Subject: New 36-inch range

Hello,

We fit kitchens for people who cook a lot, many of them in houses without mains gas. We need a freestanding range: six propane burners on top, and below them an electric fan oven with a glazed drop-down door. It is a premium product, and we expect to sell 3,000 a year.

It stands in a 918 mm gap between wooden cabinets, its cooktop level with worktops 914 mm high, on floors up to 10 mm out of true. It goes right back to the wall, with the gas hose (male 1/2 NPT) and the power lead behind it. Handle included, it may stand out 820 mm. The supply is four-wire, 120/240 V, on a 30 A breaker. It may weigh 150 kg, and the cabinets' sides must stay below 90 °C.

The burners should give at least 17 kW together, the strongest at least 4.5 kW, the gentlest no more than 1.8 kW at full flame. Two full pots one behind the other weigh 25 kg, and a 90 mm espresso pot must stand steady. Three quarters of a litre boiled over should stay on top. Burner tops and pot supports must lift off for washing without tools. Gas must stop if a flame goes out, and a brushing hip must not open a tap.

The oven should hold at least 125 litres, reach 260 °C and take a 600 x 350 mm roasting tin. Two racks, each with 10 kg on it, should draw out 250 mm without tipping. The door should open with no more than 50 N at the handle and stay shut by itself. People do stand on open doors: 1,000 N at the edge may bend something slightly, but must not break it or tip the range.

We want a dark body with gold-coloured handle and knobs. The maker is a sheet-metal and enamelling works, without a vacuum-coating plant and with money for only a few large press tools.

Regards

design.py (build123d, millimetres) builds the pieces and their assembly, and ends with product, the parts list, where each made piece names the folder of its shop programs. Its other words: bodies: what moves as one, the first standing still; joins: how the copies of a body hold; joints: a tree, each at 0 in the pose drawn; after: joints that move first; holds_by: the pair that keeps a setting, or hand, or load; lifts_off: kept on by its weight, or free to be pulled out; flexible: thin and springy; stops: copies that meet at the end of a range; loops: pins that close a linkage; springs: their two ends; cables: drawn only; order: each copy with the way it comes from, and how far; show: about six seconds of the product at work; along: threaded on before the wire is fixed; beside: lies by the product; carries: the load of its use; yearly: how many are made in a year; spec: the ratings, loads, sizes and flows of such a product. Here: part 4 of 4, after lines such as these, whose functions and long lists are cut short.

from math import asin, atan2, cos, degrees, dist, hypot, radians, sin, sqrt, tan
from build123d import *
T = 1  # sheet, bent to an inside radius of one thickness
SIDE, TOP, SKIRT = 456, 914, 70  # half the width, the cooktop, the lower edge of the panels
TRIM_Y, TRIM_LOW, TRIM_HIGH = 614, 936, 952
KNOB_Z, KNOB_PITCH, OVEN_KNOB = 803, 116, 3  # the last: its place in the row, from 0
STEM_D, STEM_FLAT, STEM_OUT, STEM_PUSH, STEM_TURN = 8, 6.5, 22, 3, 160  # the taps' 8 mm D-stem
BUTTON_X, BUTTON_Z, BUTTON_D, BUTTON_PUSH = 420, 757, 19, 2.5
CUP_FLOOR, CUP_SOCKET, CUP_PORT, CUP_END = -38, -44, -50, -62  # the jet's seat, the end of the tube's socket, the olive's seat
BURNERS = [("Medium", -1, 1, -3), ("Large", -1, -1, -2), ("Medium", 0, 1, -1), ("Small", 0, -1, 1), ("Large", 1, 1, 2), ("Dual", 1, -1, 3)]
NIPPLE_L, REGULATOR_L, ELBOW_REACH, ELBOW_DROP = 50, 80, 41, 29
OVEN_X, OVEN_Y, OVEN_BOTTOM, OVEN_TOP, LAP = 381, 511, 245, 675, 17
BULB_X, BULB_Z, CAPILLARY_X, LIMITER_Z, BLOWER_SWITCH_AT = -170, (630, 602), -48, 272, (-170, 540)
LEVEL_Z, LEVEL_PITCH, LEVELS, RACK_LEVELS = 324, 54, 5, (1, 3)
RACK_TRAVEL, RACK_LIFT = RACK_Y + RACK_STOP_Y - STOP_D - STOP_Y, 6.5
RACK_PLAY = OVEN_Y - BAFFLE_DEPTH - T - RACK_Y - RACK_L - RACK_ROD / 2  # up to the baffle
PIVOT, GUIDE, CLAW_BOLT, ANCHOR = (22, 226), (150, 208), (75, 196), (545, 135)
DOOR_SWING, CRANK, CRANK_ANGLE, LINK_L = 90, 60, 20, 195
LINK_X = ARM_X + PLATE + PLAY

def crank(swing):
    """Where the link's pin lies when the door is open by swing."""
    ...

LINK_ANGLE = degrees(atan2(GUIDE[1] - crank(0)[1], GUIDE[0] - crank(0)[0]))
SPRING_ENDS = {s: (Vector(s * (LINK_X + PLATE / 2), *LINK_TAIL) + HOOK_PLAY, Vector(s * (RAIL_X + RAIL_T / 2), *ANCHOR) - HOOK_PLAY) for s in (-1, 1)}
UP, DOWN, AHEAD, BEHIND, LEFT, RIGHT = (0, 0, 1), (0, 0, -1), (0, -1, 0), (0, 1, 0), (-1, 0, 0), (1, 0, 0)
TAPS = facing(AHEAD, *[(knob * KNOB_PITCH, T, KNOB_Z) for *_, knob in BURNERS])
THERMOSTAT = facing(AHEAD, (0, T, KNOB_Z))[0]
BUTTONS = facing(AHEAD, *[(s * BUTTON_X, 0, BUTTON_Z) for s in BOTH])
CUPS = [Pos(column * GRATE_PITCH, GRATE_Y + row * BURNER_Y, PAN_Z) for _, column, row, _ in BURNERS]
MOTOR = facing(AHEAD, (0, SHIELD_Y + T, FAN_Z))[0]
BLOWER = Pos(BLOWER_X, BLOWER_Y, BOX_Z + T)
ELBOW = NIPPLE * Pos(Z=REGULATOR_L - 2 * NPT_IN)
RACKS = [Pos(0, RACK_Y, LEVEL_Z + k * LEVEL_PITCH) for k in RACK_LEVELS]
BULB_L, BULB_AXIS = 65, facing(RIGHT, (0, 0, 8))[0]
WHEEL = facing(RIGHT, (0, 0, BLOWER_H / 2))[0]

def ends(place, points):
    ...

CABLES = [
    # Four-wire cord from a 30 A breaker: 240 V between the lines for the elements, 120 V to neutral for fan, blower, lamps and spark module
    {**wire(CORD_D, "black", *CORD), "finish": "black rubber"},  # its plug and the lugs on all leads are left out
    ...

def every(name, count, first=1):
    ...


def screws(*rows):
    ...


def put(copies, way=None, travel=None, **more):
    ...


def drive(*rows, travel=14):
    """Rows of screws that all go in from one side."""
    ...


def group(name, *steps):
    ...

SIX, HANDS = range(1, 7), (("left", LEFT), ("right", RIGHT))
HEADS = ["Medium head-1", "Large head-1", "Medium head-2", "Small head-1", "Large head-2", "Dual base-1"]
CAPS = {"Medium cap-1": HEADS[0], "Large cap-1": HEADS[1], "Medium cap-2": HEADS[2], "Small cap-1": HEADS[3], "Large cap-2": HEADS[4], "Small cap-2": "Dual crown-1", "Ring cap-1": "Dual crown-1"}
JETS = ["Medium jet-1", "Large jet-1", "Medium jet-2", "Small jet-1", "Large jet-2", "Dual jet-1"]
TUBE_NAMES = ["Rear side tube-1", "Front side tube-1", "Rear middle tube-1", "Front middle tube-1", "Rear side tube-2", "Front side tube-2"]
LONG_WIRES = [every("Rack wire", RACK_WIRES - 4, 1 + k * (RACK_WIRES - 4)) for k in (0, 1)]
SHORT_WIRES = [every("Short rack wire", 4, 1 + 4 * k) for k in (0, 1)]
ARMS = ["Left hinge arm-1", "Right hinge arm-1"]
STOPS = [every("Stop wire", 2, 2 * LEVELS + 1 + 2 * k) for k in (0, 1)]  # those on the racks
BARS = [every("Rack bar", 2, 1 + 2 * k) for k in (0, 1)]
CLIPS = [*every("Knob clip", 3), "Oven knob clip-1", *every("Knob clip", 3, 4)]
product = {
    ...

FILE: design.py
    "bodies": {
        "frame": [],
        "door": ["Door skin-1", "Door liner-1", "Door wool-1", "Badge-1", "Handle bar-1", *ARMS, *every("Hinge pin", 4), *every("Pin clip", 4), *every("Handle screw", 4), *every("Hinge screw", 8),
                 *[copy for name in ("Pane", "Pane tape", "Long retainer", "Short retainer", "Handle end", "Handle plate", "Hinge strip") for copy in every(name, 2)], *screws("retainers", "door top", "door bottom")],
        "left link": ["Hinge link-1"],
        "right link": ["Hinge link-2"],
        "left roller": ["Guide roller-1"],
        "right roller": ["Guide roller-2"],
        "blower wheel": ["Blower wheel-1"],
        **{f"plug {k}": [f"Tap plug-{k}"] for k in SIX},
        **{f"knob {k}": [f"Tap stem-{k}", f"Knob-{place + 4}", CLIPS[OVEN_KNOB + place]] for k, (*_, place) in zip(SIX, BURNERS)},
        "oven knob": ["Thermostat stem-1", "Knob-4", CLIPS[OVEN_KNOB]],
        "fan button": ["Button-1"],
        "light button": ["Button-2"],
        "impeller": ["Fan shaft-1", "Impeller-1", "Impeller nut-1"],
        **{f"rack {k}": [f"Rack frame-{k}", *BARS[k - 1], f"Rack grip-{k}", *LONG_WIRES[k - 1], *SHORT_WIRES[k - 1], *STOPS[k - 1]] for k in (1, 2)},
    },
    "joins": [
        *[[copy, "Base-1", "weld"] for copy in ("Left rail-1", "Right rail-1", *every("Sill", 2), *every("Leg", 4))],  # spot welds
        *[[f"Weld nut-{k}", f"Leg-{k}", "weld"] for k in range(1, 5)],  # projection welds, as are the next
        *[[nut, f"{hand.title()} rail-1", "weld"] for k, (hand, _) in enumerate(HANDS) for nut in every("Rail nut", 2, 1 + 2 * k)],

        *[[f"{a}-1", f"{b}-1", "weld"] for a, b in (("Oven bottom", "Oven shell"), ("Oven back", "Oven shell"), ("Oven bottom", "Oven back"), ("Oven shell", "Front frame"), ("Oven bottom", "Front frame"))],  # seam welds
        ["Flue-1", "Oven back-1", "weld"],  # TIG
        ["Ledge-1", "Control panel-1", "weld"],  # spot welds
        *[[copy, "Manifold-1", "weld"] for copy in ("Pipe cap-1", "Inlet nipple-1", *every("Manifold stand", 3))],  # TIG; the manifold is then tested for leaks
        *[[strip, arm, "weld"] for strip, arm in zip(every("Hinge strip", 2), ARMS)],  # MIG, stitched
        *[[clamp, "Manifold-1", "clamp"] for clamp in every("Tap clamp", 6)],
        *[[clip, bulb, "clamp"] for clip, bulb in zip(every("Bulb clip", 2), ("Thermostat bulb-1", "Limiter bulb-1"))],
        *[[runner, post, "weld"] for k in (0, 1) for runner in every("Runner", LEVELS, 1 + k * LEVELS) for post in every("Guide post", 2, 1 + 2 * k)],  # resistance welds, as are the next five
        *[[stop, runner, "weld"] for stop, runner in zip(every("Stop wire", 2 * LEVELS), every("Runner", 2 * LEVELS))],
        *[[copy, f"Rack frame-{k}", "weld"] for k in (1, 2) for copy in BARS[k - 1] + LONG_WIRES[k - 1] + SHORT_WIRES[k - 1]],
        *[[copy, bar, "weld"] for k in (0, 1) for bar in BARS[k] for copy in LONG_WIRES[k] + SHORT_WIRES[k]],
        *[[stop, BARS[k][1], "weld"] for k in (0, 1) for stop in STOPS[k]],
        *[[copy, f"Rack grip-{k}", "weld"] for k in (1, 2) for copy in SHORT_WIRES[k - 1]],
        ["Door gasket-1", "Front frame-1", "snap"],
        *[[lamp, "Oven back-1", "snap"] for lamp in every("Oven lamp", 2)],
        ["Oven floor-1", "Oven bottom-1", "rests"],
        *[[binding, half, "tie"] for binding in every("Binding wire", 2) for half in every("Outer blanket", 2)],
        ["Indicator lens-1", "Indicator-1", "press"],  # as its maker fits it
        ["Badge-1", "Door skin-1", "glue"],  # acrylic tape
        *[[end, "Handle bar-1", "glue"] for end in every("Handle end", 2)],  # epoxy keeps the bar from turning
        *[[tube, f"{kind}-{k}", "crimp"] for k, tube in zip(SIX, TUBE_NAMES) for kind in ("Union nut", "Tube nut")],
        *[[head, "Pan-1", "rests"] for head in HEADS],
        ["Dual crown-1", "Dual base-1", "rests"],
        *[[cap, head, "rests"] for cap, head in CAPS.items()],
        *[[f"Grate pad-{k + 1}", copy, how] for k in range(12) for copy, how in ((f"Grate-{k // 4 + 1}", "glue"), ("Pan-1", "rests"))],  # silicone adhesive
        *[[clip, knob, "press"] for clip, knob in zip(CLIPS, every("Knob", 7))],
        *[[CLIPS[OVEN_KNOB + place], f"Tap stem-{k}", "clamp"] for k, (*_, place) in zip(SIX, BURNERS)],
        [CLIPS[OVEN_KNOB], "Thermostat stem-1", "clamp"],
    ],
    "joints": [
        {"name": "door", "type": "hinge", "on": "frame", "moves": "door", "at": [0, *PIVOT], "axis": RIGHT, "range": [0, DOOR_SWING]},
        *[{"name": f"{hand} link", "type": "hinge", "on": "door", "moves": f"{hand} link", "at": [s * LINK_X, *crank(0)], "axis": RIGHT} for hand, (s, *_) in HANDS],
        *[{"name": f"{hand} roller", "type": "hinge", "on": "frame", "moves": f"{hand} roller", "at": [s * LINK_X, *GUIDE], "axis": RIGHT} for hand, (s, *_) in HANDS],
        *[{"name": f"flame {k}", "type": "hinge", "on": "frame", "moves": f"plug {k}", "at": tuple(at.position), "axis": AHEAD, "range": [0, STEM_TURN], "after": {f"push {k}": STEM_PUSH},
           "holds_by": [f"Tap plug-{k}", f"Gas tap-{k}"]} for k, at in zip(SIX, TAPS)],
        *[{"name": f"push {k}", "type": "slide", "on": f"plug {k}", "moves": f"knob {k}", "at": tuple(at.position), "axis": BEHIND, "range": [0, STEM_PUSH]} for k, at in zip(SIX, TAPS)],
        {"name": "oven heat", "type": "hinge", "on": "frame", "moves": "oven knob", "at": tuple(THERMOSTAT.position), "axis": BEHIND, "range": [0, 270], "holds_by": ["Thermostat stem-1", "Thermostat-1"]},
        *[{"name": name, "type": "slide", "on": "frame", "moves": name, "at": tuple(at.position), "axis": BEHIND, "range": [0, BUTTON_PUSH]} for name, at in zip(("fan button", "light button"), BUTTONS)],
        {"name": "fan", "type": "hinge", "on": "frame", "moves": "impeller", "at": tuple(MOTOR.position), "axis": AHEAD},
        {"name": "blower", "type": "hinge", "on": "frame", "moves": "blower wheel", "at": tuple((BLOWER * WHEEL).position), "axis": RIGHT},
        # A rack only rests in its runners, and is lifted over its stops to take it out
        *[{"name": f"rack {k}", "type": "slide", "on": "frame", "moves": f"rack {k}", "at": tuple(at.position), "axis": AHEAD, "range": [-RACK_PLAY, RACK_TRAVEL], "after": {"door": DOOR_SWING}, "lifts_off": True} for k, at in enumerate(RACKS, 1)],
    ],
    "stops": [*[{"joint": "door", "at": DOOR_SWING, "between": [f"Hinge link-{k}", f"Guide roller-{k}"]} for k in (1, 2)],
              *[{"joint": f"rack {k + 1}", "at": RACK_TRAVEL, "between": [STOPS[k][0], f"Stop wire-{level + 1}"]} for k, level in enumerate(RACK_LEVELS)]],
    "loops": [{"type": "slot", "between": [f"{hand} link", "frame"], "at": [s * LINK_X, *GUIDE], "axis": RIGHT, "along": [0, cos(radians(LINK_ANGLE)), sin(radians(LINK_ANGLE))]} for hand, (s, *_) in HANDS],
    "springs": [{"copy": f"Door spring-{k}", "from": [f"{hand} link", tuple(SPRING_ENDS[s][0])], "to": ["frame", tuple(SPRING_ENDS[s][1])]} for k, (hand, (s, *_)) in enumerate(HANDS, 1)],
    "cables": CABLES,
    "beside": ["Anti-tip bracket-1"],  # the installer screws it to the floor, on packing plates if the foot is extended; these plates and the floor screws are left out
    "order": [  # the leads are laid while the pan, the controls and the back are still off
        put("Base-1"),
        *[group(f"{hand} rail", put(f"{hand.title()} rail-1"), put(every("Rail nut", 2, 1 + 2 * k), (-s, 0, 0), 10)) for k, (hand, (s, *_)) in enumerate(HANDS)],
        put(["@left rail", "@right rail", *every("Sill", 2)], UP, 160),
        group("legs", put(every("Leg", 4)), put(every("Weld nut", 4), UP, 60)),
        put("@legs", DOWN, 60),
        group("feet", put(every("Foot", 4)), put(every("Lock nut", 4), UP, 45)),
        put("@feet", DOWN, 60),
        put(every("Leg cover", 2), path=[[0, 0, -2], [0, -160, 0]]),
        drive("covers"),
        put("Terminal block-1", UP, 40),
        drive("block"),
        put("Earth bolt-1", DOWN, 15),
        put("Earth washer-1", UP, 30),
        put("Earth nut-1", UP, 25),
        group("cavity",
              put("Oven shell-1"),
              put("Oven bottom-1", DOWN, 30),
              put("Oven back-1", BEHIND, 40),
              put("Front frame-1", AHEAD, 30),
              put("Flue-1", BEHIND, 40),
              put("Earth bolt-2", AHEAD, 15),
              put("Earth washer-2", BEHIND, 15),
              put("Earth nut-2", BEHIND, 15),
              put(every("Inner blanket", 2), in_place="wound"),
              put(every("Outer blanket", 2), in_place="wound"),
              put(every("Binding wire", 2), in_place="wound")),
        put("@cavity", UP, 200),
        drive("frame"),
        put(screws("oven foot"), path=[[0, 0, 50], [0, 160, 0]]),
        put("Bake element-1", path=[[0, -60, 0], [0, 0, 40], [0, -460, 0]]),
        put("Top element-1", path=[[0, -60, 0], [0, 0, -30], [0, -460, 0]]),
        put([*every("Oven lamp", 2), *every("Lamp glass", 2)], AHEAD, 540),
        drive("bake", "broil", travel=480),
        drive("hanger"),
        *[step for k, (hand, (s, *_)) in enumerate(HANDS) for step in (
            group(f"{hand} guide", put(every("Guide post", 2, 1 + 2 * k)), *[put(every(name, LEVELS, 1 + k * LEVELS), (-s, 0, 0), 30) for name in ("Runner", "Stop wire")]),
            put(f"@{hand} guide", path=[[-s * 40, 0, 0], [0, -440, 0]]),
            drive(f"{hand} guide"))],
        put("Rear wool-1", BEHIND, 160),
        put("Rear wool-2", BEHIND, 160),
        put("Rear shield-1", BEHIND, 160),
        drive("left shield"),
        drive("right shield"),
        put(["Fan motor-1", "Fan shaft-1", "Thermal limiter-1", "Blower switch-1"], BEHIND, 140),
        drive("motor", "limiter", "blower switch"),
        put("Impeller-1", AHEAD, 470),
        put("Impeller nut-1", AHEAD, 470),
        put("Baffle-1", AHEAD, 470),
        drive("baffle"),
        put("Oven floor-1", path=[[0, 0, 30], [0, -470, 0]]),
        *[step for k in (1, 2) for step in (
            group(f"rack {k}", put(f"Rack frame-{k}"), put([*BARS[k - 1], f"Rack grip-{k}"], DOWN, 20), put([*LONG_WIRES[k - 1], *SHORT_WIRES[k - 1], *STOPS[k - 1]], UP, 20)),
            put(f"@rack {k}", path=[[0, 10 - RACK_TRAVEL, 0], [0, 0, RACK_LIFT], [0, -170, 0]]))],
        put("Door gasket-1", AHEAD, 20),
        put("Burner box-1", UP, 200),
        put(["Spark module-1", "Grommet-1", "Blower-1", "Blower wheel-1"], UP, 190),
        drive("box", "module", "blower"),
        # The bare bulbs are threaded in from behind and then clipped; the thermostat lies in the burner box until its panel goes on
        *[put(bulb, turn={"at": [BULB_X - BULB_L / 2, OVEN_Y - 8, z], "axis": UP, "angle": -90}, path=[[CAPILLARY_X + BULB_L / 2, 0, sum(BULB_Z) / 2 - z], [0, 250, 0]])
          for bulb, z in zip(("Thermostat bulb-1", "Limiter bulb-1"), BULB_Z)],
        put("Capillary grommet-1", AHEAD, 480),
        put(every("Bulb clip", 2), path=[[45, 0, 0], [0, -480, 0]]),
        drive("bulb", travel=480),
        group("gas train",
              put("Manifold-1"),
              put(every("Manifold stand", 3), DOWN, 20),
              put("Pipe cap-1", RIGHT, 20),
              *[put(f"{name}-1", BEHIND, 20) for name in ("Inlet nipple", "Regulator", "Inlet elbow")],
              put([f"{name}-{k}" for name in ("Gas tap", "Tap plug", "Tap stem", "Tap seal", "Ignition switch") for k in SIX], DOWN, 20),
              put(every("Tap clamp", 6), UP, 20),
              put(every("Clamp screw", 12), UP, 30),
              group("tubes", put(TUBE_NAMES), put([*every("Union nut", 6), *every("Tube nut", 6)], UP, 30)),
              put("@tubes", DOWN, 20)),
        put("@gas train", path=[[0, 0, 5], [14, 0, 0], [0, 0, 200]]),
        drive("stands"),
        put(every("Burner support", 2), UP, 190),
        drive("supports"),
        put(every("Burner cup", 6), UP, 90),
        put(JETS, UP, 70),
        *[group(f"{hand} hinge",
                put(ARMS[k - 1]),
                put(f"Hinge strip-{k}", (s, 0, 0), 15),
                put(f"Hinge claw-{k}", (-s, 0, 0), 15),
                put(f"Guide bush-{k}", (s, 0, 0), 15),
                put(f"Guide roller-{k}", (s, 0, 0), 15),
                put(f"Hinge link-{k}", (s, 0, 0), 15),
                put([f"Hinge pin-{k}", f"Hinge pin-{k + 2}"], (s, 0, 0), 20),
                put([f"Pin clip-{k}", f"Pin clip-{k + 2}"], AHEAD, 15)) for k, (hand, (s, *_)) in enumerate(HANDS, 1)],
        *[group(f"pane {k}", put(f"Pane-{k}"), put(f"Pane tape-{k}", in_place="wound")) for k in (1, 2)],
        group("handle", put("Handle bar-1"), put("Handle end-1", LEFT, 20), put("Handle end-2", RIGHT, 20)),
        group("outer door", put("Door skin-1"), put("@handle", AHEAD, 20), put(every("Handle plate", 2), BEHIND, 15), put(every("Handle screw", 4), BEHIND, 15), put("Badge-1", AHEAD, 10)),
        group("door",
              put("Door liner-1"),
              put(["@left hinge", "@right hinge"], path=[[0, -1, 0], [0, 0, -520]]),
              put(every("Hinge screw", 8), BEHIND, 15),
              put("@pane 2", AHEAD, 30),
              put("Door wool-1", AHEAD, 40),
              put([*every("Long retainer", 2), *every("Short retainer", 2)], AHEAD, 30),
              drive("retainers"),
              put("@pane 1", AHEAD, 20),
              put("@outer door", AHEAD, 50),
              drive("door top"),
              drive("door bottom")),
        put("@door", AHEAD, 260),
        *[put(f"{name}-{k}", way, 30) for k, (_, way) in enumerate(HANDS, 1) for name in ("Claw bolt", "Guide washer", "Guide bolt", "Door spring")],
        put("Side panel-1", LEFT, 40),
        put("Side panel-2", RIGHT, 40),
        drive("side front"),
        drive("side bottom"),
        put("Kick plate-1", AHEAD, 80),
        drive("kick top"),
        drive("kick bottom"),
        group("controls",
              put("Control panel-1"),
              put("Ledge-1", UP, 50),
              put("Earth bolt-3", UP, 15),
              put("Earth washer-3", DOWN, 15),
              put("Earth nut-3", DOWN, 15),
              put([*every("Push switch", 2), *every("Button", 2), "Indicator-1", "Indicator lens-1"], AHEAD, 45),
              put([*every("Switch nut", 2), "Indicator nut-1"], BEHIND, 60),
              put(["Thermostat-1", "Thermostat stem-1"], BEHIND, 60),
              put("Bezel-4", AHEAD, 30),
              put(every("Bezel screw", 2, 7), AHEAD, 25)),
        put("@controls", AHEAD, 140),
        drive("panel"),
        put([*every("Bezel", 3), *every("Bezel", 3, 5)], AHEAD, 30),
        put([*every("Bezel screw", 6), *every("Bezel screw", 6, 9)], AHEAD, 25),
        group("knobs", put(every("Knob", 7)), put(CLIPS, BEHIND, 15)),
        put("@knobs", AHEAD, 30),
        group("back", put("Back panel-1"), put("Fuse holder-1", BEHIND, 45), put("Fuse holder nut-1", AHEAD, 45)),
        put("@back", path=[[0, 50, 0], [0, 0, 25], [0, 60, 0]]),
        group("cord entry", put("Terminal cover-1"), put("Cord grip-1", RIGHT, 15), put("Cord grip nut-1", LEFT, 15)),
        put(["Rear trim-1", "@cord entry", *every("Exhaust channel", 2)], BEHIND, 70),
        drive("side rear", "base rear", "box rear", "channels", "trim", "hatch"),
        put(every("Burner seal", 6), UP, 40),
        group("pan",
              put("Pan-1"),
              put(every("Tip seal", 12), UP, 35),
              put([*every("Electrode", 5), "Dual electrode-1", *every("Thermocouple", 6)], UP, 35),
              put(every("Electrode nut", 6) + every("Thermocouple nut", 6), DOWN, 35)),
        put("@pan", UP, 110),
        put(every("Cup screw", 12), UP, 15),
        drive("pan"),
        put(HEADS, UP, 70),
        put("Dual crown-1", UP, 40),
        put(list(CAPS), UP, 30),
        group("grates", put(every("Grate", 3)), put(every("Grate pad", 12), DOWN, 10)),
        put("@grates", UP, 60),
        put("Anti-tip bracket-1", BEHIND, 80),
    ],
    "show": [
        {"move": {"push 6": STEM_PUSH, "light button": BUTTON_PUSH, "fan button": BUTTON_PUSH}, "seconds": 0.4},
        {"move": {"flame 6": 90, "oven heat": 160}, "seconds": 1},
        {"move": {"push 6": 0}, "seconds": 0.2},
        {"light": True, "seconds": 0.2},
        {"move": {"door": DOOR_SWING}, "seconds": 1.4},
        {"move": {"rack 2": 220, "fan": 720, "blower": 720}, "seconds": 1},
        {"move": {"rack 2": 0, "fan": 1440, "blower": 1440}, "seconds": 0.8},
        {"move": {"door": 0}, "seconds": 1.1},
    ],
    "carries": [{"on": ["Grate-2"], "newtons": 300}, {"on": LONG_WIRES[0][8:18], "newtons": 120}],
    "spec": {
        "size": [2 * (SIDE + T), None, TRIM_HIGH],
        "mates": [["Inlet elbow-1", "1/2 NPT"]],
        "volts": 240,  # between the lines of a 120/240 V supply
        "watts": 3960,
        "hot": {"Bake element-1": 650, "Top element-1": 700, "Burner box-1": 90},  # the last is an estimate, with the blower running
        "flows": [{"of": "propane gas", "bar": 0.025, "in": ends(ELBOW, [(0, ELBOW_DROP - 5, ELBOW_REACH)])[0], "out": tuple((at * Pos(Z=CUP_FLOOR - 3)).position), "open": {f"flame {k}": 90}, "shut": {f"flame {k}": 0}, "bore": 2}
                  for k, at in zip(SIX, CUPS)],
    },
}
